**Tracked tank cleaning robot: product brief**

**Who and why**
- Tank cleaning contractors still send people in to shovel sludge out of storage tanks.
- They need a remote-controlled tracked robot that goes in through the manhole, loosens the sludge and feeds it to a suction hose. The pump stays outside.

**Size and handling**
- Passes a round 600 mm manhole: at most 450 mm wide and 450 mm high with the tool down, and 1,600 mm long in any position.
- At most 210 kg dry.
- Crane lifting: 2.1 kN on any one lifting point. Recovery: 3.3 kN straight back at the tail.

**Work**
- Travels at 12 m/min. The track drives can pull 5 kN together to free a bogged machine.
- 2 kW at the sludge tool, which must survive a jam.
- Cleans to within 20 mm of a side wall.
- Raises the tool 150 mm with 20 kg of sludge and filled hose on it. Tool and robot stay put if the oil stops.
- Passes 50 m³/h of pumpable sludge with 20 mm lumps.
- Crosses 6 mm floor seams while working, and 40 mm ribs between the tracks with the tool raised.

**Connects to**
- Hydraulic station outside the tank: 160 bar, 11 kW, four pairs of lines, flat-face couplers ISO 16028 DN10.
- Suction hose: 3 inch cam-and-groove, EN 14420-7.
- 24 V lead, 22 W, for the operator's view and light.

**Environment**
- Wet, oily, abrasive sludge; hosed down after use. Electrics IP68. Gas-free tanks only.

**Making**
- 40 a year, by a plate fabrication and machining shop.
- No dedicated moulds or press tools.

---

**What the manhole and the sludge ask for**

A 450 mm square has a diagonal of 636 mm, so a full box won't pass a 600 mm hole. The section has to be wide low down and narrow on top. I keep tracks and head wide at the floor and let only the suction hose reach full height, on the centreline. With the hole's centre 171 mm above the floor, the head's lower corners lie 278 mm out and so does the top of the hose. That leaves about 22 mm at the tightest points.

The second fact is grip. At 210 kg the robot can't push harder than about 2 kN, even with a friction coefficient of 1, and in oil it gets far less. A plough blade would stall in thick sludge. A water jet would loosen it but add liquid to be carried away. An auger cuts with motor torque instead of grip, and two flights of opposite hand carry the sludge to an inlet in the middle. I choose the auger, under a hood.

**An auger open at both ends**

To clean close to a wall, the flights must run out to the robot's full width. A motor or bearing at one end would leave a strip uncut there, so the auger is carried and driven in the middle. Two drums of 152.4 mm stand either side of a closed chain case 52 mm wide. Their flights are 32 mm high at 100 mm pitch, so a 20 mm lump fits between them. The price is a strip about 94 mm wide in the middle that no flight sweeps.

170 N m at 120 r/min is 2.1 kW. A 125 cm³ orbital motor behind the hood gives that, and 260 N m at 160 bar. Its size 60 chain runs 1:1 on 12 teeth, 36.8 mm pitch radius, so a jam pulls 260/0.0368 = 7.1 kN against an allowable 8.8 kN. A relief valve at 160 bar in the manifold sets that limit. The case is milled from plate so that both bores and the joint face come from one set-up. Two 10 mm hangers hold it, with shims to take up the weldment's error. Shaft and drum hubs are hardened 420. If one drum takes the whole jam, its key presses the hub's keyway with 260/0.015 = 17.3 kN over 37 × 3 mm. That is 156 MPa, too close to the 210 at which 304 yields for a load that comes in shocks.

The flights clear the floor by 7.7 mm. Skids and a nose shoe between the drums carry the head. Behind the shoe a sole rises 5 degrees to a front edge 8.6 mm high, to climb a 6 mm seam.

**Lifting the head**

Two cranked arms carry the hood, with two straight links below. Arms fixed rigidly to the hood would move it in much the same way, but a knock at floor level would then bend them: 2.06 kN × 0.226 m = 466 N m. The links take that low down, straight into the frame. From the floor position, 30 degrees of lift raises the auger 185 mm.

Head and arms count as 42 kg at the auger's axis; they weigh more, but most of it sits further back. With the 20 kg payload the lift needs at most 62 × 9.81 × 0.36 m = 219 N m. Two 25/16 mm cylinders lie along the deck and pull on horns about 55 mm above the arm pivots. Pulling keeps the long slim bars in tension while lifting. At 160 bar they give 2 × 290 mm² × 16 = 9.3 kN, and at the top of travel, where the lever has shrunk to 49.5 mm, still 459 N m before losses. A counterbalance valve holds the head. A 15 bar relief limits the push down, so the head can float on the floor.

**Tracks without a gearbox**

The track has 28 links of 60 mm and the sprocket 11 teeth, so its pitch radius is 105 mm. 5 kN from two tracks needs about 263 N m each. A 200 cm³ orbital wheel motor is rated here at 270 N m and gives 430 N m at 160 bar, at 18 r/min. A faster motor with a chain reduction would add another case to seal. The motor bolts to the side wall with its nose inside the track loop, and both bodies fit end to end between the walls. A counterbalance valve on each motor shuts the oil in to hold the robot.

In reverse, the pull loads the idler with twice the belt force: 2 × 270/0.105 = 5.1 kN. The recoil spring must be preloaded above that or the track goes slack. A 63 mm die spring of 565 N/mm, pressed 9.5 mm, gives 5.4 kN. Its seats meet after another 12 mm, at 12.1 kN and 17 % of free length. The tensioner is tilted 3 degrees about the idler's axle, so that this fat spring clears the rollers and still pushes in line.

**Frame, suction and oil**

Paint would soon be scraped off by sludge, so frame and head are 304, passivated. At 40 a year nearly everything is laser cut, bent, sawn or turned. That asks for flat blanks, few bends, and pivot holes reamed or bored after welding. Two 6 mm walls, a 6 mm belly and an 8 mm tail plate make an open trough with drain slots. The deck and fenders screw on separately.

The suction line leaves low in the hood, rises behind it and arches over the deck to the coupling at the tail. Its narrowest bore is 70 mm, where 50 m³/h runs at 0.0139/0.00385 = 3.6 m/s.

Eight couplers sit on one manifold at the tail, with a cross-port relief for each pair. Tracks and cutter use DN10 hoses, the lift DN6. The cutter hoses reach the head in a bow that leaves slack for the lift. Together the drives take about 23 l/min, or 6.1 kW at 160 bar. Two 9 W lamps on the fenders and a 2 W camera on the right arm run from a sealed junction can. Its lead is clamped to a welded guard.

**Building and servicing it**

The frame, arms, hood and drums are welded and their seats finished first. Motors, sprockets and complete track beams go on next, then tracks, valves and hoses, and then the deck. The chain case slides between its hangers before shaft, housings and drums close round it. Arms and head are pinned on, and fenders and side covers come last, because they come off first for a track change. A belly hatch reaches the motor valves and the rear beam bolts.

**Check against the brief**

- Width: 449 mm over the lug screws as drawn; the weldments' tolerances have yet to be added up against the 1 mm left.
- Height: 449 mm at the hose arch with the head down; to be measured, as the hose is soft. Raised, the camera reaches 468 mm, so the robot must pass the manhole head down.
- Length: met, about 1.40 m head down and 1.43 m raised.
- Mass: I estimate 199 kg dry; to be weighed.
- Lifting and recovery: a lug sees about 100 MPa in bending with the sling leaning in, against 210 MPa yield. The rear lugs hang on 4 mm covers, whose bending must be worked out before release. Towing puts 3,300/84 = 39 MPa in the eye's M12 shank. The whole load path is to be proof-tested.
- Speed: met, 110 deg/s × 105 mm = 12.1 m/min.
- Pull: 5.1 kN at the drives, met. On a clean floor the tracks slip first.
- Tool power: met, 2.1 kW. The chain stands the jam, but the motor sprocket's keyway sees 260/0.0125 = 20.8 kN over 24 × 3 mm, or 289 MPa. Its C45 must be proved for that, or hardened, before the whole drive is stall-tested.
- Side wall: met; the flights end about 7 mm inside the robot's widest point.
- Lift: met on height and torque at both ends of travel. Holding head and robot without oil pressure is to be tested. The track motors leak inside, so the robot's creep has to be calculated first; too much calls for spring-applied brakes.
- Suction: the bores suit 50 m³/h and 20 mm lumps; flow to be tested. Full flights carry at most 27 m³/h, so stiff sludge comes out slower than the line could take it. The other 23 of the 50 m³/h must flow in unaided, or the flights need more pitch or speed.
- Seams: the sole's edge clears 6 mm; climbing is to be tested. Ribs: met, 53 mm under the hatch screws.
- Station: met, 6.1 of 11 kW, on eight ISO 16028 DN10 couplers; the suction adapter is 3 inch EN 14420-7.
- Electrics: 24 V and 22 W met. With 10 W lamps, lamps and camera alone would take the full 22 W, and the loss in the camera's converter would put the supply slightly over. With 9 W lamps, 2 × 9 + 2 = 20 W leaves 2 W for that loss, and costs a tenth of the light. Sealing is to be tested. Nothing is explosion-proof, so gas-free tanks only.
- Volume: no piece needs a mould or press tool.

The weak spots are my own trades. At the end of recoil each idler bearing carries 6.1 kN, close to its static limit, and more once the seats meet. That stays open: the shock load must be found, and may ask for a bigger bearing. A film of up to 7.7 mm stays under the flights. The bought motors are painted cast iron and will rust before the frame does.

design.py (build123d, millimetres) builds the pieces and their assembly, and ends with product, the parts list, where each made piece names the folder of its shop programs. Its other words: bodies: what moves as one, the first standing still; joins: how the copies of a body hold; joints: a tree, each at 0 in the pose drawn; stops: copies that meet at the end of a range; loops: pins that close a linkage; couples: gears, screws, belts and cables; rolls: how it runs on the floor; springs: their two ends; cables: drawn only; order: each copy with the way it comes from, and how far; show: about six seconds of the product at work; along: threaded on before the wire is fixed; yearly: how many are made in a year; spec: the ratings, loads, sizes and flows of such a product; drives: what moves each axis; tools: tool points with their payload. Part 1 of 4:

FILE: design.py
"""Hydraulic tracked tank cleaning robot with a hooded auger. x runs forward from the sprocket axis, y to the left, z up."""

import functools
import math

from build123d import *


SIDES = (-1, 1)  # right, left
CLEAR = {3: 3.4, 5: 5.5, 6: 6.6, 8: 9, 10: 11, 12: 13.5, 16: 17.5}  # clearance holes
PITCH = {3: 0.5, 5: 0.8, 6: 1, 8: 1.25, 10: 1.5, 12: 1.75, 16: 2}  # metric coarse threads
G14, G38, G12 = 13.2, 16.7, 21  # ISO 228 pipe threads, major diameters
PITCH |= {G14: 1.337, G38: 1.337, G12: 1.814}
LEAD = 0.5  # lead-in chamfers

# Rubber track
TRACK_Y, TRACK_W, TRACK_PITCH, TRACK_LINKS, TEETH = 153, 110, 60, 28, 11
PITCH_R = TEETH * TRACK_PITCH / 2 / math.pi
WHEELBASE = (TRACK_LINKS - TEETH) * TRACK_PITCH / 2
WHEEL_R, CARCASS_R, AXLE_Z = 100, 120, 131
DRIVE_HOLE_L, GUIDE_GAP, GUIDE_W, GUIDE_H = 32, 18, 12, 13

# Centre frame
INNER_Y, WALL_T, FLOOR_Z, DECK_Z, TAIL_X, NOSE_X, NOSE_Z = 89, 6, 55, 272, -190, 590, 304
OUTER_Y = INNER_Y + WALL_T
TAIL_Z, TAIL_T, BELLY_T, BELLY_BEND, WELD_LAND = 102, 8, 6, 8, 6
BELLY_Z = FLOOR_Z + WELD_LAND
BELLY_PATH = [(TAIL_X + TAIL_T, TAIL_Z + 3), (-90, BELLY_Z, BELLY_BEND), (543, BELLY_Z, BELLY_BEND),
              (NOSE_X - WELD_LAND, 112, BELLY_BEND), (NOSE_X - WELD_LAND, 215)]
LIP_NOTCH = (110, 60)  # clears the suction hose and its clamp as the head drops
DRAIN, DRAIN_X = (30, 130), (-50, 290, 400, 505)  # sludge is hosed out through these
KEY_SLOT_W = 12  # a key reaches each idler's inboard screw through the wall
HATCH_X, HATCH, HATCH_LAP, HATCH_T = 150, (150, 110), 20, 4  # reaches the track motors' valves and hoses and the rear beam bolts
HATCH_SCREWS = [(HATCH_X + a * (HATCH[0] + HATCH_LAP) / 2, b * (HATCH[1] + HATCH_LAP) / 2) for a in (-1, 0, 1) for b in SIDES]
DECK_T, DECK_BEND, FENDER_Y, FENDER_LIP, FENDER_FRONT, LIP_X, WING_X, WING_Y = 4, 5, 205, 22, 420, 62, -35, 172
DECK_TOP = DECK_Z + DECK_T
DECK_Y, DECK_SEAM, DECK_SPLIT, DECK_FRONT = 68, 1, 160, 470  # the deck and each fender come off by themselves
DECK_RAIL_W, DECK_RAIL_T, DECK_RAIL_X, DECK_SCREW_X = 40, 10, -125, (-112, 110, 255, 355)
DECK_RAIL_Y, DECK_SCREW_ROW = INNER_Y - DECK_RAIL_W / 2, 10
DECK_SCREWS, FENDER_SCREWS = ([(x, s * (DECK_RAIL_Y + row * DECK_SCREW_ROW)) for s in SIDES for x in DECK_SCREW_X] for row in SIDES)
GUARD_Y, GUARD_T, GUARD_TOP, GUARD_BAR = 150, 6, 372, 20
GROMMET_AT, GROMMET_HOLE, GROMMET_BORE = (228, -36), 20, 15
EYE_AT, EARTH_AT = (42, 148), (74, 176)  # (y, z) of the towing eye and of the earthing screw

# Track beam, rollers and idler
BEAM_T, BEAM_HALF, BEAM_TOP, BEAM_FOOT, WEB_X = 5, 46, 211, 50, (135, 390)
BEAM_IN = BEAM_HALF - BEAM_T
BEAM_BOLTS = [(113, 100), (113, 174), (421, 174), (421, 100)]
BOSS_D, SPACER_D, SPIGOT_D, SPIGOT_L = 30, 24, 18, 4.5
ROLLER_X, ROLLER_D, ROLLER_WAIST, ROLLER_RIM = (150, 255, 360), 84, 56, 10
ROLLER_Z = AXLE_Z - WHEEL_R + ROLLER_D / 2
HUB_HALF, SEAT_Z, HUB_BORE = 35, 10.5, 42
B6204, B6206 = (20, 47, 14), (30, 62, 16)  # bore, outside, width
CLIP_47, CLIP_62 = (49.5, 1.75, 4.4), (65, 2, 5.5)  # DIN 472: groove diameter, thickness, width
CLIP_16 = (15.2, 1, 2.2)  # DIN 471: groove diameter, thickness, width
SEAL_W, CASSETTE_W, CASSETTE_SLEEVE, CASSETTE_CASE = 7, 8, 1.2, 2
CASSETTE_GRIP, CASSETTE_LIPS = 0.1, (1, 3, 5)  # the sleeve's bore is under the axle's size; three lips run on the sleeve
AXLE_COLLAR, AXLE_FLATS, AXLE_TAP = 25, 14, 22
RIM_T, RIM_PILOT, RIM_PCD, RIM_SCREWS, FLANGE_D, FLANGE_T = 15, 62, 84, 6, 104, 12
TOOTH_H, TOOTH_BASE, TOOTH_TIP, WINDOW_D, WINDOW_PCD = 14, 27, 12, 28, 142
DRIVE_SHAFT, SPROCKET_HUB_D, SPROCKET_HUB_L = 32, 56, 46.5
DRIVE_KEY, MOTOR_KEY, DRUM_KEY, KEY_DEPTH = (10, 8, 40), (8, 7, 32), (8, 7, 45), 3.3  # DIN 6885: width, height, length; depth in the hub
END_WASHER_D, END_WASHER_T = 44, 5
FORK_T, FORK_HALF, FORK_X, FORK_H, FORK_EYE, TENSION_Z = 4, 40, 362, 28, 8.5, AXLE_Z
TENSION_TILT = 3  # the tensioner is laid out level, then turned about the idler's axle: its spring clears the rollers and still points at that axle
CROSSHEAD_T, CROSSHEAD_H, FORK_END = 12, 50, WHEELBASE + 15
SLIDER_D, SLIDER_L, SLIDER_FLANGE, SLIDER_T, RECOIL, SLACKEN = 20, 6.6, 28, 2, 12, 26
SPRING_D, SPRING_BORE, SPRING_FREE, SPRING_FITTED, SPRING_RATE, SEAT_T = 63, 38, 127, 117.5, 565, 5  # ISO 10243; the preload holds the idler against the rated pull in reverse, and the recoil ends within the long-life deflection
SPRING_X = FORK_X - SEAT_T - SPRING_FITTED
BULKHEAD_X, BULKHEAD_T, BULKHEAD_FOOT, TENSION_HEAD_X, LOCK_NUT = 192, 16, 105, 162, 14.8
SPANNER_WINDOW, BEAM_NOSE, BEAM_HORN = (56, 76), WHEELBASE + 38, 215
STRIP_W, STRIP_H, STRIP_X, STRIP_RAMP, STRIP_SCREW_X, STRIP_PILOT = 16, 20, (140, 385), 40, (170, 262, 355), (3.7, 14)

# Orbital wheel motor and its counterbalance valve
MOTOR_SPIGOT, MOTOR_D, MOTOR_L, MOTOR_FLANGE, MOTOR_FLANGE_T, MOTOR_BOLT, MOTOR_FLAT = 96, 92, 90, 112, 14, 44, 40
MOTOR_BOLTS = [(a * MOTOR_BOLT, b * MOTOR_BOLT) for a in SIDES for b in SIDES]
SPROCKET_Y = TRACK_Y - RIM_T / 2
BRAKE_VALVE_L, BRAKE_PORT_DROP, BRAKE_SCREW_RISE = 40, 19, 10

# Side cover and lifting lugs
COVER_Y, COVER_T, COVER_R = 210, 4, 87
COVER_SCREWS = BEAM_BOLTS[:3]
LUG_T, LUG_X, LUG_Z, LUG_SCREWS = 6, (32, 464), 197, [(-22, 0), (22, 0), (0, -34)]
LUG_BASE, LUG_TIP, LUG_H, LUG_EYE = 56, 32, 101, 16  # the eye takes a 0.75 t shackle
REAR_LUG_HOLES, FRONT_LUG_HOLES = ([(x + dx, LUG_Z + dz) for dx, dz in LUG_SCREWS] for x in LUG_X)  # the front lugs carry most, and are screwed through to the beams

# Lift linkage: (x, z) of each pin
ARM_PIN, HORN_PIN, HEAD_PIN, LINK_PIN, TOE_PIN, CYLINDER_PIN = (590, 280), (592, 335), (803, 226), (643, 207), (735, 35), (0, 308)
LIFT_RANGE = [-10, 30]
ARM_T, BUSH_D, BUSH_L, BUSH_FLANGE, BUSH_FLANGE_T, PIN_D, END_PLAY = 10, 30, 15, 38, 3, 25, 0.5
STAND_OFF = END_PLAY + BUSH_FLANGE_T + ARM_T / 2  # from a plate to the middle of what turns on it
ARM_Y, LINK_Y = OUTER_Y + STAND_OFF, INNER_Y - STAND_OFF
ELBOW, TIE_AT, TIE_D, TIE_WALL = (738, 327), (771, 279), 25, 2.5
HORN_BUSH, HORN_PIN_D = 22, 16
LINK_W, LINK_EYE, LINK_L = 26, 44, math.dist(LINK_PIN, TOE_PIN)
STUD_HEAD, STUD_HEAD_T, STUD_JOURNAL, STUD_SPIGOT, STUD_HOLE = 32, 5, BUSH_L + 2 * END_PLAY, 5.5, 15
CYLINDER_D, CYLINDER_BORE, CYLINDER_ROD, CYLINDER_X, CYLINDER_PORTS, PORT_BOSS = 35, 25, 16, (28, 200), (46, 180), 27.5
PISTON_X, PISTON_L, ROD_END, ROD_THREAD, ROD_RANGE = 138, 20, 240, 20, [-28.2, 9.6]
REACH = math.dist(CYLINDER_PIN, HORN_PIN)
CLEVIS_W, CLEVIS_SLOT, CLEVIS_L, THIN_NUT = 32, 16.3, 64, 8  # DIN 71752 G 16 x 32
BAR_D, BAR_THREAD, BAR_CHAMFER, BAR_RELIEF, BAR_TAP = 20, 32, 1.4, (13, 4), 24
TOMMY_D, TOMMY_AT = 6, 45  # a cross hole to tighten the bar on the rod
BAR_L = round(REACH - CLEVIS_L - THIN_NUT - ROD_END, 1)

# Hood
HOOD_T, HOOD_BEND, HOOD_HALF, HOOD_BACK, VISOR_R = 4, 5, 220, 813, 150
HOOD_PATH = [(1038, 214), (990, 246, VISOR_R), (940, 252, HOOD_BEND), (850, 213, HOOD_BEND), (HOOD_BACK, 140, HOOD_BEND), (HOOD_BACK, 2)]
RIB_T, END_RIB_Y = 6, 213
WINDOW_SIDE, WINDOW_UP = 1, 12  # the chain case comes through the hood: its gap at each side, and the notch's reach up the roof
HANGER_T, HANGER_RING, HANGER_GAP = 10, 68, 2
RIB_CREST = [(1030, 205), (1042, 220), (998, 254, 120), (942, 268, 10)]
UPPER_LUG_Y, LOWER_LUG_Y = ARM_Y + STAND_OFF + RIB_T / 2, INNER_Y + RIB_T / 2
SKID_T, SKID_BEND, SKID_W = 4, 20, 40
SKID_PATH = [(710, 76), (746, 50, SKID_BEND), (760, 1, SKID_BEND), (HOOD_BACK, 1)]
NOSE_SHOE_W, NOSE_SHOE_PATH = 80, [(900, 7), (924, 1, SKID_BEND), (966, 1, SKID_BEND), (1014, 14)]  # it runs between the drums and keeps the flights off the floor
HOOD_WALL = HOOD_BACK + HOOD_T
SOLE_L, SOLE_RISE = 76, 5  # the sole's front edge clears a 6 mm lap seam, and its slope lifts the head over it
TROUGH_Y, TROUGH_TOP, TROUGH_KNEE, TROUGH_TOE = 66, 88, (840, 40), 63  # the troughs keep lumps within the flights' reach

# Auger
AUGER = (938, 116)
DRUM_D, DISC_Y, DISC_PCD, DISC_SCREWS = 152.4, 158, 62, 6  # 6 inch tube
DRUM_WALL, DISC_T, DRUM_Y = 3, 6, 47  # the drums leave a gap for the chain case
DRUM_L, DRUM_BORE = HOOD_HALF - DRUM_Y, DRUM_D - 2 * DRUM_WALL
FLIGHT_W, FLIGHT_T, FLIGHT_PITCH, FLIGHT_TURN, FLIGHT_Y = 32, 4, 100, 600, 49
FLIGHT_R = DRUM_D / 2 + FLIGHT_W / 2 + 0.1
RING_T, RING_BORE, RING_Y = 3, 82, 51
DRUM_HUB_D, DRUM_PILOT, DRUM_HUB_TAP, SLEEVE_D, SLEEVE_L = 74, 44, 12, 35, 17

# Cutter drive
CHAIN_PITCH, CHAIN_ROLLER, CHAIN_PIN, CHAIN_PLATE, CHAIN_INNER, CHAIN_OUTER, CHAIN_PIN_L = 19.05, 11.91, 5.94, 18.1, 12.57, 22.6, 26  # ISO 606 60-1
CHAIN_LINKS, CHAIN_TEETH, CHAIN_TOOTH_W = 32, 12, 11.7
CHAIN_R = CHAIN_PITCH / 2 / math.sin(math.pi / CHAIN_TEETH)
CHAIN_BACK = CHAIN_R + CHAIN_PLATE / 2
CENTRES = (CHAIN_LINKS - CHAIN_TEETH) * CHAIN_PITCH / 2
CHAIN_HUB_D, CHAIN_HUB_L = 50, 40
CASE_ANGLE, CASE_R, CASE_ROOM, CASE_HALF, CASE_PLATE, CASE_TOP, CASE_CORNER = 163, 60, 49, 26, 10, 68, 10.5
SHIM_T, SHIM_END = 0.5, 110  # a shim each side, picked to suit, fills the gap between the milled case and the welded hangers
HANGER_Y = CASE_HALF + SHIM_T
CASE_SPLIT = CASE_PLATE - CASE_HALF  # both joint faces are milled, and close metal to metal with flange sealant
CASE_CREST, CREST_R = (45, 160), 20  # the rim is deeper here, for the hangers' screws and the chain shoe
FACE_CORD, MOTOR_RING, RECESS_DEEP, RECESS_W = 2, 82, 1.5, 2.7  # an O-ring lies round each pilot
SHOE_U, SHOE_D, SHOE_T, SHOE_SOCKET, SHOE_ROOM, SHOE_SCREW_L, SEAL_NUT_H = 132, 30, 11, (10.2, 6), 57.5, 50, 9  # the shoe bears on the slack run, and takes up 1 % of wear
ISLAND_U, ISLAND_V, ISLAND_R, CREST_U, CREST_V = (66, 100), -11, 13, (55, 93), 58.5  # solid metal between and above the chain's runs
HANGER_SCREWS = [(u, ISLAND_V) for u in ISLAND_U] + [(u, CREST_V) for u in CREST_U]
HANGER_PINS, HANGER_PIN_D, HANGER_PIN_L = [(sum(ISLAND_U) / 2, ISLAND_V), (sum(CREST_U) / 2, CREST_V)], 10, 70
HANGER_TAPS = (23, 13)  # from the motor side, and from the joint face
SAE_SPIGOT, SAE_BOLTS, SAE_TURN, SAE_EAR, SAE_T = 82.55, 106.4, 20, 12, 14  # SAE J744 A two-bolt flange


def about_motor(radius, angle):
    return CENTRES + radius * math.cos(math.radians(angle)), radius * math.sin(math.radians(angle))


SAE_HOLES = [about_motor(s * SAE_BOLTS / 2, SAE_TURN) for s in SIDES]
CASE_RIM, CASE_EAR = 54, about_motor(CASE_ROOM, SAE_TURN)  # the room bulges round the motor's rear bolt
CASE_SCREWS = [*[(k * CENTRES / 3, -CASE_RIM) for k in range(4)], about_motor(CASE_RIM, -30), about_motor(CASE_RIM + CASE_CORNER, SAE_TURN), about_motor(CASE_RIM, 65),
               (165, 59), (110, 62), (36, 58), (0, CASE_RIM), *[(-CASE_RIM * math.cos(math.radians(30)), s * CASE_RIM / 2) for s in SIDES]]
CASE_DOWELS, DOWEL_D, COVER_DOWEL, DOWEL_DEEP, CASE_TAP, CASE_SINK = [(-CASE_RIM, 0), (160, -CASE_RIM)], 5, 5.05, 10, 10, (9, 5.3)
CUTTER_MOTOR_D, CUTTER_MOTOR_L, CUTTER_PORT_FACE, CUTTER_PORTS = 87, 142, 46, [(-18, 29), (18, 48)]
CUTTER_END_L, CUTTER_ENDS = 44, [(45, 24), (90, 17)]  # angle and height of each port's fitting: one hose goes over the arm tie, one under it
HOUSING_PILOT, HOUSING_PILOT_L, HOUSING_FLANGE, HOUSING_FLANGE_T, HOUSING_D, HOUSING_L, HOUSING_BORE = 62, 6, 97, 8, 72, 82, 54
HOUSING_PCD, HOUSING_SCREWS, CAP_L, CAP_DEEP = 85, 6, 26, 22
SHAFT_D, SHAFT_SHOULDER, SHAFT_HALF, SHAFT_TAP, SHAFT_KEY_Y = 35, 80, DISC_Y + DISC_T - 0.5, 22, 138.5
COLLAR_D, COLLAR_WALL, COLLAR_L = 40, 2, SHAFT_SHOULDER - CHAIN_HUB_L / 2 - 0.4  # two tubes keep the sprocket between the bearings
HOUSING_SEAT = SHAFT_SHOULDER - CASE_HALF - 0.3
DRUM_HUB_Y = SHAFT_SHOULDER + B6206[2] + SLEEVE_L

# Suction line: 3 inch, EN 10253 bends
PIPE_D, PIPE_WALL, BEND_R, INLET_Z, RISER_X, RISER_TOP, SWAN_ANGLE = 76.1, 2, 95, 46, 654, 164, 25
PIPE_HOLE = PIPE_D + 0.4
INLET_L, RISER_L = HOOD_WALL - RISER_X - BEND_R, RISER_TOP - INLET_Z - BEND_R
PIPE_FLANGE, PIPE_FLANGE_T = (136, 85), 6
PIPE_BOLTS = [(a * 54, b * 26) for a in SIDES for b in SIDES]
HOSE_D, HOSE_BORE, HOSE_ARCH = 84, 76, [(170, 363, 0.36), (385, 407, 0.03)]  # x, z, slope
TAIL_D, TAIL_BORE, TAIL_COLLAR, TAIL_L, TAIL_GROOVES, TAIL_GROOVE_W, TAIL_GROOVE_D = 80, 70, 10, 60, (22, 32, 42), 4, 74
DECK_PIPE_Z, DECK_PIPE_X, SADDLE_X, SADDLE_T = 325, (-215, -62), (-175, -100), 6

MANIFOLD, MANIFOLD_Z, PORT_ROW, PORT_TAP, PORT_DRILL = (220, 70, 50), 229, 20, 13, 15.25
COUPLER_Y, HOSE_Y, PORT_Y = (29, 87), (29, 65), (24, 60)  # couplers, with room for fingers round their sleeves; hoses behind them; the track motors' ports
COUPLERS, HOSE_PORTS = ([(s * y, row * PORT_ROW) for row in SIDES for s in SIDES for y in pair] for pair in (COUPLER_Y, HOSE_Y))  # lower row: tracks; upper row: lift, cutter
MANIFOLD_SCREWS = [(-76, 0), (76, 0), (0, -20), (0, 20)]
CAVITY_D, CAVITY_PITCH, CAVITY_TAP, CAVITY_DEEP, NOSE_D, NOSE_DEEP = 20, 1.5, 13, 55, 12, 69
COUPLER_L, CAP_LONG, HOSE_END_L, ELBOW_H, ELBOW_L = 72, 34, 50, 16, 48
VALVE, VALVE_PORT_Z, VALVE_OUT_Y, VALVE_IN_Y, INLET_HOLE = (45, 146, 50), 312, (30, 60), 16, 24
VALVE_X = DECK_FRONT - 3 - VALVE[0]
VALVE_SCREWS, VALVE_INLETS = ([(VALVE_X + VALVE[0] / 2, s * y) for s in SIDES] for y in (39, VALVE_IN_Y))

# Lamps, camera and junction can
LAMP_X, LAMP_Y, LAMP_Z, LAMP_D, POST_D, POST_WALL, BOSS_DROP = 390, 178, 340, 44, 20, 5, 25
CAMERA_FOOT, CAMERA_Y, CAMERA_DIP, CAMERA_D = (750, 332), -62, 10, 40  # it rides on the right arm, and so looks over the hood at every height
BRACKET_T, BRACKET_BEND, BRACKET_W, BRACKET_H, BRACKET_SCREWS = 4, 4, 44, 32, [(-12, -22), (12, -22)]  # from the camera's foot
BRACKET_PATH = [(ARM_T / 2 - ARM_Y + BRACKET_T, -BRACKET_H), (ARM_T / 2 - ARM_Y + BRACKET_T, -BRACKET_T, BRACKET_BEND), (CAMERA_Y + 16, -BRACKET_T)]
BRACKET = Pos(CAMERA_FOOT[0], 0, CAMERA_FOOT[1]) * Rot(0, CAMERA_DIP, 0)
BRACKET_HOLES = [(p.X, p.Z) for p in ((BRACKET * Pos(x, 0, z)).position for x, z in BRACKET_SCREWS)]
CAN_Y, CAN_Z, CAN_D, CAN_BORE, CAN_L, CAN_BASE, CAN_PCD, CAN_TAP = -54, 150, 76, 58, 62, 14, 67, 11
PLUG_ELBOW, LEAD_DROP, LEAD_D, LEAD_L = 26, 48, 7, 104
GRIP, GRIP_AT, GRIP_PITCH = (37, 30, 13.5), 64, 20  # DIN 3015-1 group 1: a half's width, length and height; its place along the lead; its screws
LEAD_GUARD_T, LEAD_GUARD_W = 6, 56
LID_T, LID_SPIGOT, LID_GROOVE, LID_GROOVE_W, CORD = 8, 9, 54, 3.4, 2.5
GLAND_D, GLAND_R, GLAND_H, SOCKET_D, SOCKET_L, FINE = 12, 11.5, 19, 16, 19, 1.5
PLUGS, PLUG_H = {"J1": (0, -13), "J2": (0, 15), "J4": (-14, -8.5), "J3": (13, -7.5)}, 6  # umbilical, left lamp, camera, right lamp
STANDOFF_R, STANDOFF_L, STANDOFF_TAP, BOARD_D, BOARD_T, BOARD_HOLE = 23, 12, 7, 55, 1.6, 10


def ring_of(radius, count, start=0):
    """Points evenly round a circle."""
    return [(radius * math.cos(a), radius * math.sin(a)) for a in (math.radians(start + k * 360 / count) for k in range(count))]


RIM_HOLES, DISC_HOLES = ring_of(RIM_PCD / 2, RIM_SCREWS, 30), ring_of(DISC_PCD / 2, DISC_SCREWS, 30)
HOUSING_HOLES, CAN_HOLES = ring_of(HOUSING_PCD / 2, HOUSING_SCREWS, 30), ring_of(CAN_PCD / 2, 4, 45)
GLAND_HOLES, STANDOFF_HOLES = ring_of(GLAND_R, 3, 90), ring_of(STANDOFF_R, 3, 30)
BOTTOM = (Align.CENTER, Align.CENTER, Align.MIN)
TOP = (Align.CENTER, Align.CENTER, Align.MAX)


# ---------------------------------------------------------------- sketches

def outline(*corners):
    """A polygon; a third number rounds that corner."""
    area = sum(a[0] * b[1] - a[1] * b[0] for a, b in zip(corners, corners[1:] + corners[:1]))
    with BuildSketch(mode=Mode.PRIVATE) as sketch:
        Polygon(*[c[:2] for c in (corners if area > 0 else corners[::-1])], align=None)
        for corner in corners:
            if len(corner) > 2:
                fillet(sketch.vertices().sort_by_distance((*corner[:2], 0))[0], corner[2])
    return sketch.sketch


def lobes(*circles):
    """An outline that runs anticlockwise round circles (x, y, r); r is negative in a hollow and 0 at a sharp corner."""
    runs = []
    for (x0, y0, r0), (x1, y1, r1) in zip(circles, circles[1:] + circles[:1]):
        normal = math.atan2(y1 - y0, x1 - x0) - math.acos((r0 - r1) / math.hypot(x1 - x0, y1 - y0))
        out = Vector(math.cos(normal), math.sin(normal))
        runs.append((Vector(x0, y0) + out * r0, Vector(x1, y1) + out * r1))
    with BuildSketch(mode=Mode.PRIVATE) as sketch:
        with BuildLine():
            for (start, end), (onward, _) in zip(runs, runs[1:] + runs[:1]):
                Line(start, end)
                if (onward - end).length > 1e-6:
                    TangentArc(end, onward, tangent=end - start)
        make_face()
    return sketch.sketch


def sheet_faces(path, thickness):
    """The corners of both faces of a sheet that lies to the left of path; a third number is that bend's inside radius."""
    points = [Vector(*p[:2]) for p in path]
    ways = [(b - a).normalized() for a, b in zip(points, points[1:])]
    near, far = [], []
    for point, given, before, after in zip(points, path, ways[:1] + ways, ways + ways[-1:]):
        mitre = (before + after).rotate(Axis.Z, 90) / (1 + before.dot(after))
        left = before.cross(after).Z > 0
        near.append((*given[:2], *[r + thickness * left for r in given[2:]]))
        far.append((*tuple(point + mitre * thickness)[:2], *[r + thickness * (not left) for r in given[2:]]))
    return near, far


def folded(path, thickness):
    """The section of that sheet."""
    near, far = sheet_faces(path, thickness)
    return outline(*near, *far[::-1])


def half_section(*points):
    """The half section (r, z) of a round piece, in the XZ plane."""
    return Plane.XZ * outline(*points)


def both_ends(half):
    """A profile from its upper half, mirrored in z = 0."""
    return [(r, -z) for r, z in half[::-1]] + half


def hood_room():
    """All that the hood's outer face encloses."""
    return outline(*[(*p[:2], *[r + HOOD_T for r in p[2:]]) for p in HOOD_PATH[:-1]], (HOOD_BACK, -20), (900, -20))


def keyway(bore, key):
    """A hub's keyway on +x."""
    top, half = bore / 2 + KEY_DEPTH, key[0] / 2
    return outline((0, -half), (top, -half), (top, half), (0, half))


def key_seat(shaft, key, z):
    """The floor of a shaft's keyway on +x, with x along the shaft."""
    return Plane((shaft / 2 + KEY_DEPTH - 0.3 - key[1], 0, z), x_dir=(0, 0, 1), z_dir=(1, 0, 0))


# ---------------------------------------------------------------- centre frame

def make_side_wall():
    (ex, ez), (dx, dz) = CYLINDER_PIN, LINK_PIN
    with BuildPart() as wall:
        with BuildSketch():
            add(outline((TAIL_X, DECK_Z), (TAIL_X, TAIL_Z - 2), (-92, FLOOR_Z, 12), (546, FLOOR_Z, 12), (NOSE_X, 110, 12), (NOSE_X, 140, 12),
                        (dx + 21, dz - 17, 20), (dx + 21, dz + 15, 20), (616, NOSE_Z, 24), (FENDER_FRONT + 5, NOSE_Z, 8), (FENDER_FRONT + 5, DECK_Z, 3),
                        (ex + 23, DECK_Z), (ex + 23, ez + 22, 20), (ex - 20, ez + 22, 20), (ex - 50, DECK_Z)))
            with Locations((WHEELBASE + (RECOIL - SLACKEN) / 2, AXLE_Z)):
                SlotCenterToCenter(RECOIL + SLACKEN, KEY_SLOT_W, mode=Mode.SUBTRACT)
        extrude(amount=WALL_T)
        with Locations((0, AXLE_Z)):
            Hole(MOTOR_SPIGOT / 2 + 0.2)
            with Locations(*MOTOR_BOLTS):
                Hole(CLEAR[10] / 2)
        with Locations(*BEAM_BOLTS):
            Hole(CLEAR[12] / 2)
        with Locations(ARM_PIN, LINK_PIN, CYLINDER_PIN):
            Hole(STUD_HOLE / 2)
    return wall.part


def make_belly():
    with BuildPart() as belly:
        with BuildSketch(Plane.XZ):
            add(folded(BELLY_PATH, BELLY_T))
        extrude(amount=INNER_Y, both=True)
        with BuildSketch(Plane.XY.offset(BELLY_Z)):
            with Locations(*[(x, 0) for x in DRAIN_X]):
                SlotOverall(DRAIN[1], DRAIN[0], rotation=90)
            with Locations((HATCH_X, 0)):
                RectangleRounded(*HATCH, 15)
        extrude(amount=BELLY_T, mode=Mode.SUBTRACT)
        with Locations(*HATCH_SCREWS):
            Hole(6 / 2)  # M6
        with BuildSketch(Plane.YZ.offset(BELLY_PATH[-1][0])), Locations((0, BELLY_PATH[-1][1])):
            RectangleRounded(LIP_NOTCH[0], 2 * LIP_NOTCH[1], 20)
        extrude(amount=BELLY_T, both=True, mode=Mode.SUBTRACT)
    return belly.part


def make_hatch():
    with BuildPart() as hatch:
        with BuildSketch(), Locations((HATCH_X, 0)):
            RectangleRounded(HATCH[0] + 2 * HATCH_LAP, HATCH[1] + 2 * HATCH_LAP, 10)
        extrude(amount=HATCH_T)
        with Locations(*HATCH_SCREWS):
            Hole(CLEAR[6] / 2)
    return hatch.part


def make_tail_plate():
    with BuildPart() as plate:
        with BuildSketch():
            with Locations((0, (TAIL_Z + DECK_Z) / 2)):
                Rectangle(2 * INNER_Y, DECK_Z - TAIL_Z)
        extrude(amount=TAIL_T)
        with Locations((0, MANIFOLD_Z)):
            with Locations(*HOSE_PORTS):
                Hole(29 / 2)
            with Locations(*MANIFOLD_SCREWS):
                Hole(8 / 2)  # M8
        with Locations((CAN_Y, CAN_Z)):
            Hole(GLAND_R + 11)
            with Locations(*CAN_HOLES):
                Hole(CLEAR[5] / 2)
        with Locations(EYE_AT):
            Hole(CLEAR[12] / 2)
        with Locations(EARTH_AT):
            Hole(8 / 2)  # M8
    return plate.part


RAIL_HOLES = [(x, row * DECK_SCREW_ROW) for x in DECK_SCREW_X for row in SIDES]


def make_deck_rail():
    with BuildPart() as rail:
        with BuildSketch(Plane.YZ.offset(DECK_RAIL_X)):
            Rectangle(DECK_RAIL_W, DECK_RAIL_T)
        extrude(amount=DECK_FRONT - DECK_RAIL_X)
        with Locations(*RAIL_HOLES):
            Hole(8 / 2)  # M8
    return rail.part


def deck_panel(start, end):
    with BuildPart(mode=Mode.PRIVATE) as panel:
        with BuildSketch(), Locations(((start + end) / 2, 0)):
            RectangleRounded(end - start, 2 * DECK_Y, 2)
        extrude(amount=DECK_T)
        with Locations(*[(x, y) for x, y in DECK_SCREWS if start < x < end]):
            Hole(CLEAR[8] / 2)
    return panel.part


def make_deck():
    return deck_panel(TAIL_X, DECK_SPLIT)


def make_valve_deck():
    with BuildPart() as deck:
        add(deck_panel(DECK_SPLIT + DECK_SEAM, DECK_FRONT))
        with Locations(*VALVE_SCREWS):
            Hole(CLEAR[8] / 2)
        with Locations(*VALVE_INLETS):
            Hole(INLET_HOLE / 2)
        with Locations(GROMMET_AT):
            Hole(GROMMET_HOLE / 2)
    return deck.part


FENDER_PATH = [(DECK_Y + DECK_SEAM, 0), (FENDER_Y, 0, DECK_BEND), (FENDER_Y, FENDER_LIP)]


def make_left_fender():
    with BuildPart() as fender:
        with BuildSketch(Plane.YZ.offset(TAIL_X)):
            add(folded(FENDER_PATH, DECK_T))
        extrude(amount=FENDER_FRONT - TAIL_X)
        with BuildSketch():  # it is cut back at the tail, and leaves room for a shackle on the rear lug
            add(outline((TAIL_X, OUTER_Y + 8), (-105, OUTER_Y + 8, 20), (WING_X, WING_Y, 20), (LIP_X, WING_Y, 10), (LIP_X, FENDER_Y + 1), (TAIL_X, FENDER_Y + 1)))
            with Locations((CYLINDER_PIN[0] - 13.5, OUTER_Y + 1)):  # it slides out sideways from the wall's ear
                RectangleRounded(76, 40, 2, align=(Align.CENTER, Align.MAX))
        extrude(amount=FENDER_LIP, mode=Mode.SUBTRACT)
        with Locations(*FENDER_SCREWS[len(DECK_SCREW_X):], (LAMP_X, LAMP_Y)):
            Hole(CLEAR[8] / 2)
    return fender.part


def make_right_fender():
    with BuildPart() as fender:
        mirror(make_left_fender(), about=Plane.XZ)
    return fender.part


def make_guard_rail():
    under = GUARD_TOP - GUARD_BAR
    with BuildPart() as rail:
        with BuildSketch():
            add(outline((-25, DECK_TOP), (8, DECK_TOP), (8, 300, 10), (-8, under, 10), (305, under, 10), (305, DECK_TOP), (378, DECK_TOP),
                        (378, 292, 8), (346, GUARD_TOP, 10), (-150, GUARD_TOP, 8), (-135, 335, 8), (-55, 335, 10), (-25, 300, 10)))
        extrude(amount=GUARD_T)
        with Locations((336, 312)):
            Hole(10)
    return rail.part


def make_pipe_saddle():
    height = DECK_PIPE_Z - DECK_TOP
    with BuildPart() as saddle:
        with BuildSketch():
            add(outline((-56, -height), (56, -height), (47, -6, 3), (-47, -6, 3)))
            Circle(PIPE_D / 2 + 0.05, mode=Mode.SUBTRACT)
        extrude(amount=SADDLE_T)
    return saddle.part


def tube(diameter, wall, length):
    with BuildPart(mode=Mode.PRIVATE) as piece:
        with BuildSketch():
            Circle(diameter / 2)
            Circle(diameter / 2 - wall, mode=Mode.SUBTRACT)
        extrude(amount=length)
    return piece.part


def make_deck_pipe():
    return tube(PIPE_D, PIPE_WALL, DECK_PIPE_X[1] - DECK_PIPE_X[0])


TAIL_PROFILE = [(TAIL_D / 2 - LEAD, 0), (TAIL_D / 2, LEAD), (TAIL_D / 2, TAIL_COLLAR), (HOSE_BORE / 2, TAIL_COLLAR), (HOSE_BORE / 2, TAIL_L - 6), (HOSE_BORE / 2 - 1.5, TAIL_L)]


def make_hose_tail():
    with BuildPart() as tail:
        revolve(half_section((TAIL_BORE / 2, 0), *TAIL_PROFILE, (TAIL_BORE / 2, TAIL_L)), Axis.Z)
        with Locations(*[(0, 0, z) for z in TAIL_GROOVES]):  # the clamp presses the hose into these
            add(tube(TAIL_D, (TAIL_D - TAIL_GROOVE_D) / 2, TAIL_GROOVE_W), mode=Mode.SUBTRACT)
    return tail.part


def drilled(diameter, depth, angle=118):
    """The room that a drill leaves, down -z from the origin."""
    return Solid.revolve(half_section((0, 0), (diameter / 2, 0), (diameter / 2, -depth), (0, -depth - diameter / 2 / math.tan(math.radians(angle / 2)))).face(), 360, Axis.Z)


def tapped(thread, depth, pitch=None):
    """The room of a blind thread, drilled three pitches deeper, down -z from the origin."""
    pitch = pitch or PITCH[thread]
    return Solid.make_cylinder(thread / 2, depth, Plane.XY.offset(-depth)) + drilled(round(thread - pitch + 0.001, 1), depth + 3 * pitch)


UNDER = Rot(180, 0, 0)


def make_manifold():
    width, height, deep = MANIFOLD
    with BuildPart() as block:
        Box(width, height, deep, align=BOTTOM)
        with Locations(*[Pos(x, y) * UNDER for x, y in COUPLERS], *[Pos(x, y, deep) for x, y in HOSE_PORTS]):
            add(drilled(PORT_DRILL, deep / 2 + 1, 140), mode=Mode.SUBTRACT)
            Cylinder(G38 / 2, PORT_TAP, align=TOP, mode=Mode.SUBTRACT)  # ISO 228 G3/8
        with Locations(*MANIFOLD_SCREWS):
            Hole(CLEAR[8] / 2)
        with Locations(*[Location((s * width / 2, row * PORT_ROW, deep / 2), (0, s * 90, 0)) for s in SIDES for row in SIDES]):  # relief cavities join each pair, and lead the outer coupler to its hose
            Cylinder(CAVITY_D / 2, CAVITY_TAP, align=TOP, mode=Mode.SUBTRACT)
            add(drilled(CAVITY_D - CAVITY_PITCH, CAVITY_DEEP), mode=Mode.SUBTRACT)
            add(drilled(NOSE_D - 0.2, width / 2 - COUPLER_Y[0]), mode=Mode.SUBTRACT)
            Cylinder(NOSE_D / 2, NOSE_DEEP, align=TOP, mode=Mode.SUBTRACT)  # the cartridge's nose seals in here, between the two lines
    return block.part


# ---------------------------------------------------------------- running gear

def make_beam_cheek():
    top = BEAM_TOP - BEAM_T
    with BuildPart() as cheek:
        with BuildSketch():
            add(outline((90, top, 14), (90, 82, 12), (122, BEAM_FOOT, 12), (390, BEAM_FOOT, 12), (412, 76, 12), (442, 76, 12), (470, AXLE_Z - 30, 12),
                        (BEAM_NOSE, AXLE_Z - 30, 12), (BEAM_NOSE, AXLE_Z + 30, 12), (516, AXLE_Z + 30, 12), (502, BEAM_HORN, 12), (424, BEAM_HORN, 12), (412, top, 12)))
            with Locations(*[(x, ROLLER_Z + B6204[0] / 2) for x in ROLLER_X]):  # the roller axles slide in from below
                RectangleRounded(AXLE_FLATS + 0.3, 60, 2, align=(Align.CENTER, Align.MAX), mode=Mode.SUBTRACT)
            with Locations(Pos(WHEELBASE, AXLE_Z) * Rot(0, 0, -TENSION_TILT)):
                with Locations((40 - SLACKEN, 0)):
                    SlotCenterToCenter(80, SLIDER_D + 0.3, mode=Mode.SUBTRACT)
                with Locations((BULKHEAD_X - 2 - WHEELBASE, -7)):  # spanner window
                    RectangleRounded(*SPANNER_WINDOW, 3, align=(Align.MAX, Align.CENTER), mode=Mode.SUBTRACT)
        extrude(amount=BEAM_T)
        with Locations(*BEAM_BOLTS, *FRONT_LUG_HOLES):
            Hole(SPIGOT_D / 2 + 0.1)
    return cheek.part


def make_beam_top():
    with BuildPart() as top:
        with BuildSketch(), Locations((sum(WEB_X) / 2, 0)):
            RectangleRounded(WEB_X[1] - WEB_X[0], 2 * BEAM_HALF - BEAM_T, 2)
        extrude(amount=BEAM_T)
        with Locations(*[(x, 0) for x in STRIP_SCREW_X]):
            Hole(CLEAR[5] / 2)
    return top.part


def boss_profile(diameter, length):
    return [(SPIGOT_D / 2 - LEAD, -SPIGOT_L), (SPIGOT_D / 2, LEAD - SPIGOT_L), (SPIGOT_D / 2, 0), (diameter / 2, 0), (diameter / 2, length - LEAD), (diameter / 2 - LEAD, length)]


BOSS_L, SPACER_L = TRACK_Y - BEAM_HALF - OUTER_Y, COVER_Y - TRACK_Y - BEAM_HALF


def make_beam_boss():
    with BuildPart() as boss:
        revolve(half_section((0, -SPIGOT_L), *boss_profile(BOSS_D, BOSS_L), (0, BOSS_L)), Axis.Z)
        Hole(12 / 2)  # M12
    return boss.part


def make_cover_spacer():
    with BuildPart() as spacer:
        revolve(half_section((0, -SPIGOT_L), *boss_profile(SPACER_D, SPACER_L), (0, SPACER_L)), Axis.Z)
        Hole(8 / 2)  # M8
    return spacer.part


def make_tension_bulkhead():
    rise = round((WHEELBASE - BULKHEAD_X) * math.sin(math.radians(TENSION_TILT)), 1)
    half, top = BEAM_IN, BEAM_TOP - BEAM_T - rise
    with BuildPart() as bulkhead:
        with BuildSketch():
            add(outline((-half, BULKHEAD_FOOT, 2), (half, BULKHEAD_FOOT, 2), (half, top - 10), (half - 10, top), (10 - half, top), (-half, top - 10)))
        extrude(amount=BULKHEAD_T)
        with Locations((0, TENSION_Z)):
            Hole(16 / 2)  # M16
    return bulkhead.part


def make_fork_leg():
    back, low, high = FORK_X - WELD_LAND, TENSION_Z - FORK_H / 2, TENSION_Z + FORK_H / 2
    with BuildPart() as leg:
        with BuildSketch():
            add(outline((back, low, 2), (FORK_END, low, 8), (FORK_END, high, 8), (back, high, 2)))
        extrude(amount=FORK_T)
        with Locations((WHEELBASE, AXLE_Z)):
            Hole(FORK_EYE / 2)
    return leg.part


def make_fork_crosshead():
    half = [(16, CROSSHEAD_H / 2, 4), (25, FORK_H / 2, 4), (FORK_HALF - FORK_T, FORK_H / 2)]  # it dips between a roller's rims
    end = half + [(y, -z, *r) for y, z, *r in half[::-1]]
    with BuildPart() as crosshead:
        with BuildSketch():
            add(outline(*end, *[(-y, -z, *r) for y, z, *r in end]))
        extrude(amount=CROSSHEAD_T)
        Hole(CLEAR[16] / 2)
    return crosshead.part


SEAT_R, SEAT_BORE, SEAT_L = (SPRING_BORE - 1) / 2, 17, (SPRING_FITTED - RECOIL) / 2  # the two spigots centre the spring, and meet to end the recoil
SEAT_D, NUT_POCKET_D, NUT_POCKET_L = 60, 29, 2 * THIN_NUT  # the flange clears the fork's welds; the two tension nuts lie in the rear seat's pocket
SEAT_PROFILE = [(SEAT_D / 2, -SEAT_T), (SEAT_D / 2, 0), (SEAT_R, 0), (SEAT_R, SEAT_L - 1), (SEAT_R - 1, SEAT_L)]
NUT_POCKET = [(NUT_POCKET_D / 2 + LEAD, -SEAT_T), (NUT_POCKET_D / 2, LEAD - SEAT_T), (NUT_POCKET_D / 2, NUT_POCKET_L - SEAT_T)]


def make_spring_seat():
    with BuildPart() as seat:
        revolve(half_section((0, NUT_POCKET_L - SEAT_T), *NUT_POCKET[::-1], *SEAT_PROFILE, (0, SEAT_L)), Axis.Z)
        Hole(SEAT_BORE / 2)
    return seat.part


SLIDER_PROFILE = [(SLIDER_FLANGE / 2, -SLIDER_T), (SLIDER_FLANGE / 2, 0), (SLIDER_D / 2, 0), (SLIDER_D / 2, SLIDER_L - LEAD), (SLIDER_D / 2 - LEAD, SLIDER_L)]


def make_fork_slider():
    with BuildPart() as slider:
        revolve(half_section((0, -SLIDER_T), *SLIDER_PROFILE, (0, SLIDER_L)), Axis.Z)
        Hole(FORK_EYE / 2)
    return slider.part


def make_recoil_spring():
    return tube(SPRING_D, (SPRING_D - SPRING_BORE) / 2, SPRING_FITTED)


def make_slide_strip():
    ramp = STRIP_H * math.tan(math.radians(STRIP_RAMP))
    with BuildPart() as strip:
        with BuildSketch(Plane.XZ):
            add(outline((STRIP_X[0], 0), (STRIP_X[1], 0), (STRIP_X[1] - ramp, STRIP_H), (STRIP_X[0] + ramp, STRIP_H)))
        extrude(amount=STRIP_W / 2, both=True)
        with Locations(*[Pos(x, 0, 0) * UNDER for x in STRIP_SCREW_X]):
            add(drilled(*STRIP_PILOT), mode=Mode.SUBTRACT)
    return strip.part


WHEEL_BORE = [(HUB_BORE / 2, SEAT_Z), (B6204[1] / 2, SEAT_Z), (B6204[1] / 2, HUB_HALF - 1.5), (B6204[1] / 2 + LEAD, HUB_HALF)]  # seat of bearing and seal
WHEEL_CLIP_Z = SEAT_Z + B6204[2] + 0.05
ROLLER_SKIN = [(ROLLER_WAIST / 2, HUB_HALF - ROLLER_RIM), (ROLLER_D / 2, HUB_HALF - ROLLER_RIM), (ROLLER_D / 2, HUB_HALF - 1), (ROLLER_D / 2 - 1, HUB_HALF)]
IDLER_SKIN = [(RIM_PILOT / 2 - LEAD, -HUB_HALF), (RIM_PILOT / 2, LEAD - HUB_HALF), (RIM_PILOT / 2, RIM_T / 2), (FLANGE_D / 2 - LEAD, RIM_T / 2), (FLANGE_D / 2, RIM_T / 2 + LEAD),
              (FLANGE_D / 2, RIM_T / 2 + FLANGE_T - LEAD), (FLANGE_D / 2 - LEAD, RIM_T / 2 + FLANGE_T), (RIM_PILOT / 2, RIM_T / 2 + FLANGE_T),
              (RIM_PILOT / 2, HUB_HALF - LEAD), (RIM_PILOT / 2 - LEAD, HUB_HALF)]


def clip_groove(clip):
    """The room of a bore circlip's groove, up from z = 0."""
    return Solid.make_cylinder(clip[0] / 2, clip[1] + 0.1)


def make_roller():
    with BuildPart() as roller:
        revolve(half_section(*both_ends(ROLLER_SKIN), *both_ends(WHEEL_BORE)[::-1]), Axis.Z)
        with Locations(Pos(0, 0, WHEEL_CLIP_Z), UNDER * Pos(0, 0, WHEEL_CLIP_Z)):
            add(clip_groove(CLIP_47), mode=Mode.SUBTRACT)
    return roller.part


def make_idler_hub():
    with BuildPart() as hub:
        revolve(half_section(*IDLER_SKIN, *both_ends(WHEEL_BORE)[::-1]), Axis.Z)
        with Locations(Pos(0, 0, WHEEL_CLIP_Z), UNDER * Pos(0, 0, WHEEL_CLIP_Z)):
            add(clip_groove(CLIP_47), mode=Mode.SUBTRACT)
        with Locations(*RIM_HOLES):
            Hole(8 / 2)  # M8
    return hub.part


ROLLER_AXLE_HALF, AXLE_SHOULDER, IDLER_AXLE_HALF = BEAM_HALF - 0.4, BEAM_IN - 0.1, FORK_HALF - FORK_T - 0.05


def axle_profile(half):
    return [(AXLE_COLLAR / 2, SEAT_Z - 0.2), (B6204[0] / 2, SEAT_Z - 0.2), (B6204[0] / 2, half - 1), (B6204[0] / 2 - 0.4, half)]


def axle(half):
    with BuildPart(mode=Mode.PRIVATE) as piece:
        revolve(half_section(*both_ends([*axle_profile(half), (0, half)])), Axis.Z)
        with Locations(Pos(0, 0, half), UNDER * Pos(0, 0, half)):
            add(tapped(8, AXLE_TAP), mode=Mode.SUBTRACT)
    return piece.part


def make_roller_axle():
    with BuildPart() as piece:
        add(axle(ROLLER_AXLE_HALF))
        with Locations(*[(a * (AXLE_FLATS / 2 + 5), 0, b * (AXLE_SHOULDER + 5)) for a in SIDES for b in SIDES]):
            Box(10, 30, 10, mode=Mode.SUBTRACT)
    return piece.part


def make_idler_axle():
    return axle(IDLER_AXLE_HALF)


def make_idler_disc():
    with BuildPart() as disc:
        Cylinder(WHEEL_R, RIM_T, align=BOTTOM)
        Hole(RIM_PILOT / 2 + 0.15)
        with Locations(*RIM_HOLES):
            Hole(CLEAR[8] / 2)
        with PolarLocations(WINDOW_PCD / 2, RIM_SCREWS):  # sludge falls through
            Hole(WINDOW_D / 2)
    return disc.part


def make_sprocket_rim():
    flank = (TOOTH_BASE - TOOTH_TIP) / 2 / TOOTH_H
    with BuildPart() as rim:
        with BuildSketch() as plate:
            Circle(WHEEL_R)
            with PolarLocations(0, TEETH, 90):
                add(outline((WHEEL_R - 4, -TOOTH_BASE / 2 - 4 * flank), (WHEEL_R + TOOTH_H, -TOOTH_TIP / 2, 4),
                            (WHEEL_R + TOOTH_H, TOOTH_TIP / 2, 4), (WHEEL_R - 4, TOOTH_BASE / 2 + 4 * flank)))
            fillet(plate.vertices().filter_by(lambda v: abs(math.hypot(v.X, v.Y) - WHEEL_R) < 0.01 and abs(v.Y) > 0.01), 4)
        extrude(amount=RIM_T)
        Hole(RIM_PILOT / 2 + 0.2)
        with Locations(*RIM_HOLES):
            Hole(CLEAR[8] / 2)
        with PolarLocations(WINDOW_PCD / 2, RIM_SCREWS):
            Hole(WINDOW_D / 2)
    return rim.part


SPROCKET_SKIN = [(RIM_PILOT / 2 - LEAD, 0), (RIM_PILOT / 2, LEAD), (RIM_PILOT / 2, RIM_T), (FLANGE_D / 2 - LEAD, RIM_T), (FLANGE_D / 2, RIM_T + LEAD),
                 (FLANGE_D / 2, RIM_T + FLANGE_T - LEAD), (FLANGE_D / 2 - LEAD, RIM_T + FLANGE_T), (SPROCKET_HUB_D / 2, RIM_T + FLANGE_T),
                 (SPROCKET_HUB_D / 2, SPROCKET_HUB_L - LEAD), (SPROCKET_HUB_D / 2 - LEAD, SPROCKET_HUB_L)]


def led_in(bore, length, lead=LEAD):
    """A through bore from z = 0 to length, with a lead-in where the shaft enters at z = 0."""
    return [(bore / 2 + lead, 0), (bore / 2, lead), (bore / 2, length)]


def make_sprocket_hub():
    with BuildPart() as hub:
        revolve(half_section(*SPROCKET_SKIN, *led_in(DRIVE_SHAFT, SPROCKET_HUB_L)[::-1]), Axis.Z)
        extrude(keyway(DRIVE_SHAFT, DRIVE_KEY), amount=SPROCKET_HUB_L, mode=Mode.SUBTRACT)
        with Locations(*RIM_HOLES):
            Hole(8 / 2)  # M8
    return hub.part


def make_end_washer():
    return tube(END_WASHER_D, (END_WASHER_D - CLEAR[10]) / 2, END_WASHER_T)

def make_side_cover():
    with BuildPart() as cover:
        with BuildSketch():
            with Locations((WHEELBASE / 2, AXLE_Z)):
                SlotCenterToCenter(WHEELBASE, 2 * COVER_R)
        extrude(amount=COVER_T)
        with Locations(*COVER_SCREWS, *REAR_LUG_HOLES, *FRONT_LUG_HOLES):
            Hole(CLEAR[8] / 2)
    return cover.part


def make_lifting_lug():
    with BuildPart() as lug:
        with BuildSketch():
            add(outline((-LUG_BASE / 2 - 6, 8, 6), (-LUG_BASE / 2 - 6, -8, 6), (-9, -47, 6), (9, -47, 6), (LUG_BASE / 2 + 6, -8, 6), (LUG_BASE / 2 + 6, 8, 6),
                        (LUG_BASE / 2 - 2, 16, 6), (LUG_TIP / 2, LUG_H, 8), (-LUG_TIP / 2, LUG_H, 8), (2 - LUG_BASE / 2, 16, 6)))
        extrude(amount=LUG_T)
        with Locations((0, LUG_H - 19)):
            Hole(LUG_EYE / 2)
        with Locations(*LUG_SCREWS):
            Hole(CLEAR[8] / 2)
    return lug.part


# ---------------------------------------------------------------- lift

def make_lift_arm():
    with BuildPart() as arm:
        with BuildSketch():
            add(lobes((*ARM_PIN, 25), (640, 299, -14), (705, 293, -20), (*HEAD_PIN, 22), (*ELBOW, 20), (*HORN_PIN, 19)))
        extrude(amount=ARM_T)
        with Locations(ARM_PIN, HEAD_PIN):
            Hole(BUSH_D / 2)
        with Locations(HORN_PIN):
            Hole(HORN_BUSH / 2)
        with Locations(*BRACKET_HOLES):  # the camera's bracket fits either arm
            Hole(6 / 2)  # M6
    return arm.part


def make_arm_tie():
    return tube(TIE_D, TIE_WALL, 2 * ARM_Y - ARM_T)


def make_lower_link():
    with BuildPart() as link:
        with BuildSketch() as plate:
            with Locations((0, 0), (LINK_L, 0)):
                Circle(LINK_EYE / 2)
            Rectangle(LINK_L, LINK_W, align=(Align.MIN, Align.CENTER))
            fillet(plate.vertices().filter_by(lambda v: abs(abs(v.Y) - LINK_W / 2) < 0.01), 20)
        extrude(amount=ARM_T)
        with Locations((0, 0), (LINK_L, 0)):
            Hole(BUSH_D / 2)
    return link.part


STUD_PROFILE = [(PIN_D / 2 - 0.03, -STUD_JOURNAL), (PIN_D / 2 - 0.03, -LEAD), (PIN_D / 2 - 0.03 - LEAD, 0), (STUD_HOLE / 2 - 0.02, 0),
                (STUD_HOLE / 2 - 0.02, STUD_SPIGOT - LEAD), (STUD_HOLE / 2 - 0.02 - LEAD, STUD_SPIGOT)]


def make_pivot_stud():
    with BuildPart() as stud:
        revolve(half_section((0, -STUD_JOURNAL), *STUD_PROFILE, (0, STUD_SPIGOT)), Axis.Z)
        with BuildSketch(Plane.XY.offset(-STUD_JOURNAL)):
            RegularPolygon(STUD_HEAD / 2, 6, major_radius=False)
        extrude(amount=-STUD_HEAD_T)
        Hole(10 / 2)  # M10
    return stud.part


def make_pull_bar():
    end = BAR_L + BAR_THREAD
    with BuildPart() as bar:
        revolve(half_section((0, 0), (BAR_D / 2 - LEAD, 0), (BAR_D / 2, LEAD), (BAR_D / 2, BAR_L - BAR_RELIEF[1]), (BAR_RELIEF[0] / 2, BAR_L - BAR_RELIEF[1]),
                             (BAR_RELIEF[0] / 2, BAR_L), (16 / 2, BAR_L), (16 / 2, end - BAR_CHAMFER), (16 / 2 - BAR_CHAMFER, end), (0, end)), Axis.Z)  # M16 end
        with Locations(UNDER):
            add(tapped(12, BAR_TAP), mode=Mode.SUBTRACT)
        with Locations(Location((0, 0, TOMMY_AT), (90, 0, 0))):
            Hole(TOMMY_D / 2)
    return bar.part


# ---------------------------------------------------------------- head

def make_hood():
    (x1, z1), (x2, z2) = HOOD_PATH[3][:2], HOOD_PATH[2][:2]
    roof = Plane((x1, 0, z1), x_dir=(x2 - x1, 0, z2 - z1), z_dir=(0, -1, 0))
    with BuildPart() as hood:
        with BuildSketch(Plane.XZ):
            add(folded(HOOD_PATH, HOOD_T))
        extrude(amount=HOOD_HALF, both=True)
        with BuildSketch(Plane.YZ.offset(HOOD_BACK)), Locations((0, INLET_Z)):
            Circle(PIPE_HOLE / 2)
            with Locations(*PIPE_BOLTS):
                Circle(CLEAR[8] / 2)
        extrude(amount=10, mode=Mode.SUBTRACT)
        with BuildSketch(Plane.XZ):  # a notch for the chain case; the pipe flange and the sole close its foot
            ends = [roof.from_local_coords((WINDOW_UP, s * 10)) for s in SIDES]
            add(outline((HOOD_BACK - 10, 0), (x1, 0), *[(p.X, p.Z) for p in ends], (HOOD_BACK - 10, z1)))
        extrude(amount=CASE_HALF + WINDOW_SIDE, both=True, mode=Mode.SUBTRACT)
    return hood.part


def on_sole(along, above=0):
    """The (x, z) of a point so far along the sole from the hood, and so far above its underside."""
    cos, sin = math.cos(math.radians(SOLE_RISE)), math.sin(math.radians(SOLE_RISE))
    return HOOD_WALL + along * cos + (HOOD_T - above) * sin, HOOD_PATH[-1][1] + along * sin + above * cos


TROUGH_PATH = [(HOOD_WALL, TROUGH_TOP), (*TROUGH_KNEE, HOOD_BEND), on_sole(TROUGH_TOE, HOOD_T)]
TROUGH_W = HOOD_HALF - TROUGH_Y


def make_sole():
    with BuildPart() as sole:
        Box(SOLE_L, 2 * HOOD_HALF, HOOD_T, align=(Align.MIN, Align.CENTER, Align.MIN))
    return sole.part


def make_trough():
    with BuildPart() as trough:
        with BuildSketch(Plane.XZ):
            add(folded(TROUGH_PATH, HOOD_T))
        extrude(amount=TROUGH_W / 2, both=True)
    return trough.part


def make_trough_end():
    top, knee, toe = sheet_faces(TROUGH_PATH, HOOD_T)[0]
    with BuildPart() as end:
        with BuildSketch():
            add(outline((*top, 1.5), (*on_sole(0, HOOD_T), 1.5), (*toe, 1.5), knee))
        extrude(amount=HOOD_T)
    return end.part


def make_end_rib():
    with BuildPart() as rib:
        with BuildSketch():
            add(outline((820, 0), *RIB_CREST, (830, 222, 10), (797, 140, 10), (797, 42, 8), (740, 55), (740, 0)))
            add(hood_room(), mode=Mode.SUBTRACT)
            add(outline(*sheet_faces(SKID_PATH, SKID_T)[1], (HOOD_BACK, -5), (700, -5)), mode=Mode.SUBTRACT)  # it stands on the skid
        extrude(amount=RIB_T)
    return rib.part


def make_middle_rib():
    with BuildPart() as rib:
        with BuildSketch():
            add(outline((880, 214), *RIB_CREST, (868, 233, 5)))
            add(hood_room(), mode=Mode.SUBTRACT)
        extrude(amount=RIB_T)
    return rib.part


def make_upper_lug():
    with BuildPart() as lug:
        with BuildSketch():
            add(lobes((*HEAD_PIN, 22), (845, 180, 0), (905, 225, 0), (898, 243, 0)))
            add(hood_room(), mode=Mode.SUBTRACT)
        extrude(amount=RIB_T)
        with Locations(HEAD_PIN):
            Hole(STUD_HOLE / 2)
    return lug.part


def make_lower_lug():
    with BuildPart() as lug:
        with BuildSketch():
            add(lobes((*TOE_PIN, 18), (HOOD_BACK, 10, 0), (HOOD_BACK, 92, 0)))
        extrude(amount=RIB_T)
        with Locations(TOE_PIN):
            Hole(STUD_HOLE / 2)
    return lug.part


def runner(path, width):
    with BuildPart(mode=Mode.PRIVATE) as piece:
        with BuildSketch(Plane.XZ):
            add(folded(path, SKID_T))
        extrude(amount=width / 2, both=True)
    return piece.part


def make_skid():
    return runner(SKID_PATH, SKID_W)


def make_nose_shoe():
    return runner(NOSE_SHOE_PATH, NOSE_SHOE_W)


CASE = Location(Plane((AUGER[0], 0, AUGER[1]), x_dir=(math.cos(math.radians(CASE_ANGLE)), 0, math.sin(math.radians(CASE_ANGLE))), z_dir=(0, 1, 0)))
HANGER_HOLES, HANGER_PIN_HOLES = ([(p.X, p.Z) for p in ((CASE * Pos(u, v)).position for u, v in places)] for places in (HANGER_SCREWS, HANGER_PINS))


def make_case_hanger():
    shoe = sheet_faces(NOSE_SHOE_PATH, SKID_T)[1]
    with BuildPart() as hanger:
        with BuildSketch():
            add(lobes((805, 93, 0), (890, 48, -15), (918, 0, 0), (1000, 0, 0), (*AUGER, HANGER_RING), (925, 260, 0), (805, 260, 0)))
            add(outline(*sheet_faces(HOOD_PATH, HOOD_T)[1][:-1], (HOOD_WALL, shoe[0][1]), *shoe), mode=Mode.INTERSECT)  # it reaches from the hood to the nose shoe
        extrude(amount=HANGER_T)
        with Locations(AUGER):
            Hole(HOUSING_FLANGE / 2 + HANGER_GAP)
        with Locations(*HANGER_HOLES):
            Hole(CLEAR[10] / 2)
        with Locations(*HANGER_PIN_HOLES):
            Hole(HANGER_PIN_D / 2)
    return hanger.part


def case_outline(radius):
    return lobes((0, 0, radius), (CENTRES, 0, radius))


def case_skin(stock=0):
    """The outline of the case and its cover, with an ear at the motor's rear bolt."""
    end, ear = (CENTRES, 0, CASE_R + stock), (*CASE_EAR, CASE_CORNER + CASE_R - CASE_ROOM + stock)
    return lobes((0, 0, CASE_R + stock), end, ear, end, *[(u, CASE_TOP - CREST_R, CREST_R + stock) for u in CASE_CREST[::-1]])


def case_room():
    """The room of the chain and its shoe."""
    with BuildSketch(mode=Mode.PRIVATE) as room:
        add(case_outline(CASE_ROOM))
        with Locations(CASE_EAR):
            Circle(CASE_CORNER)
        with Locations((SHOE_U, SHOE_ROOM - CASE_CORNER)):
            SlotCenterToCenter(SHOE_D, 2 * CASE_CORNER)
    return room.sketch


def case_island(stock=0):
    return lobes(*[(u, ISLAND_V, ISLAND_R + stock) for u in ISLAND_U])


CASE_BORES = [(0, HOUSING_PILOT), (CENTRES, SAE_SPIGOT)]
SHOE_TAP = Location((SHOE_U, CASE_TOP, 0), (-90, 0, 0))
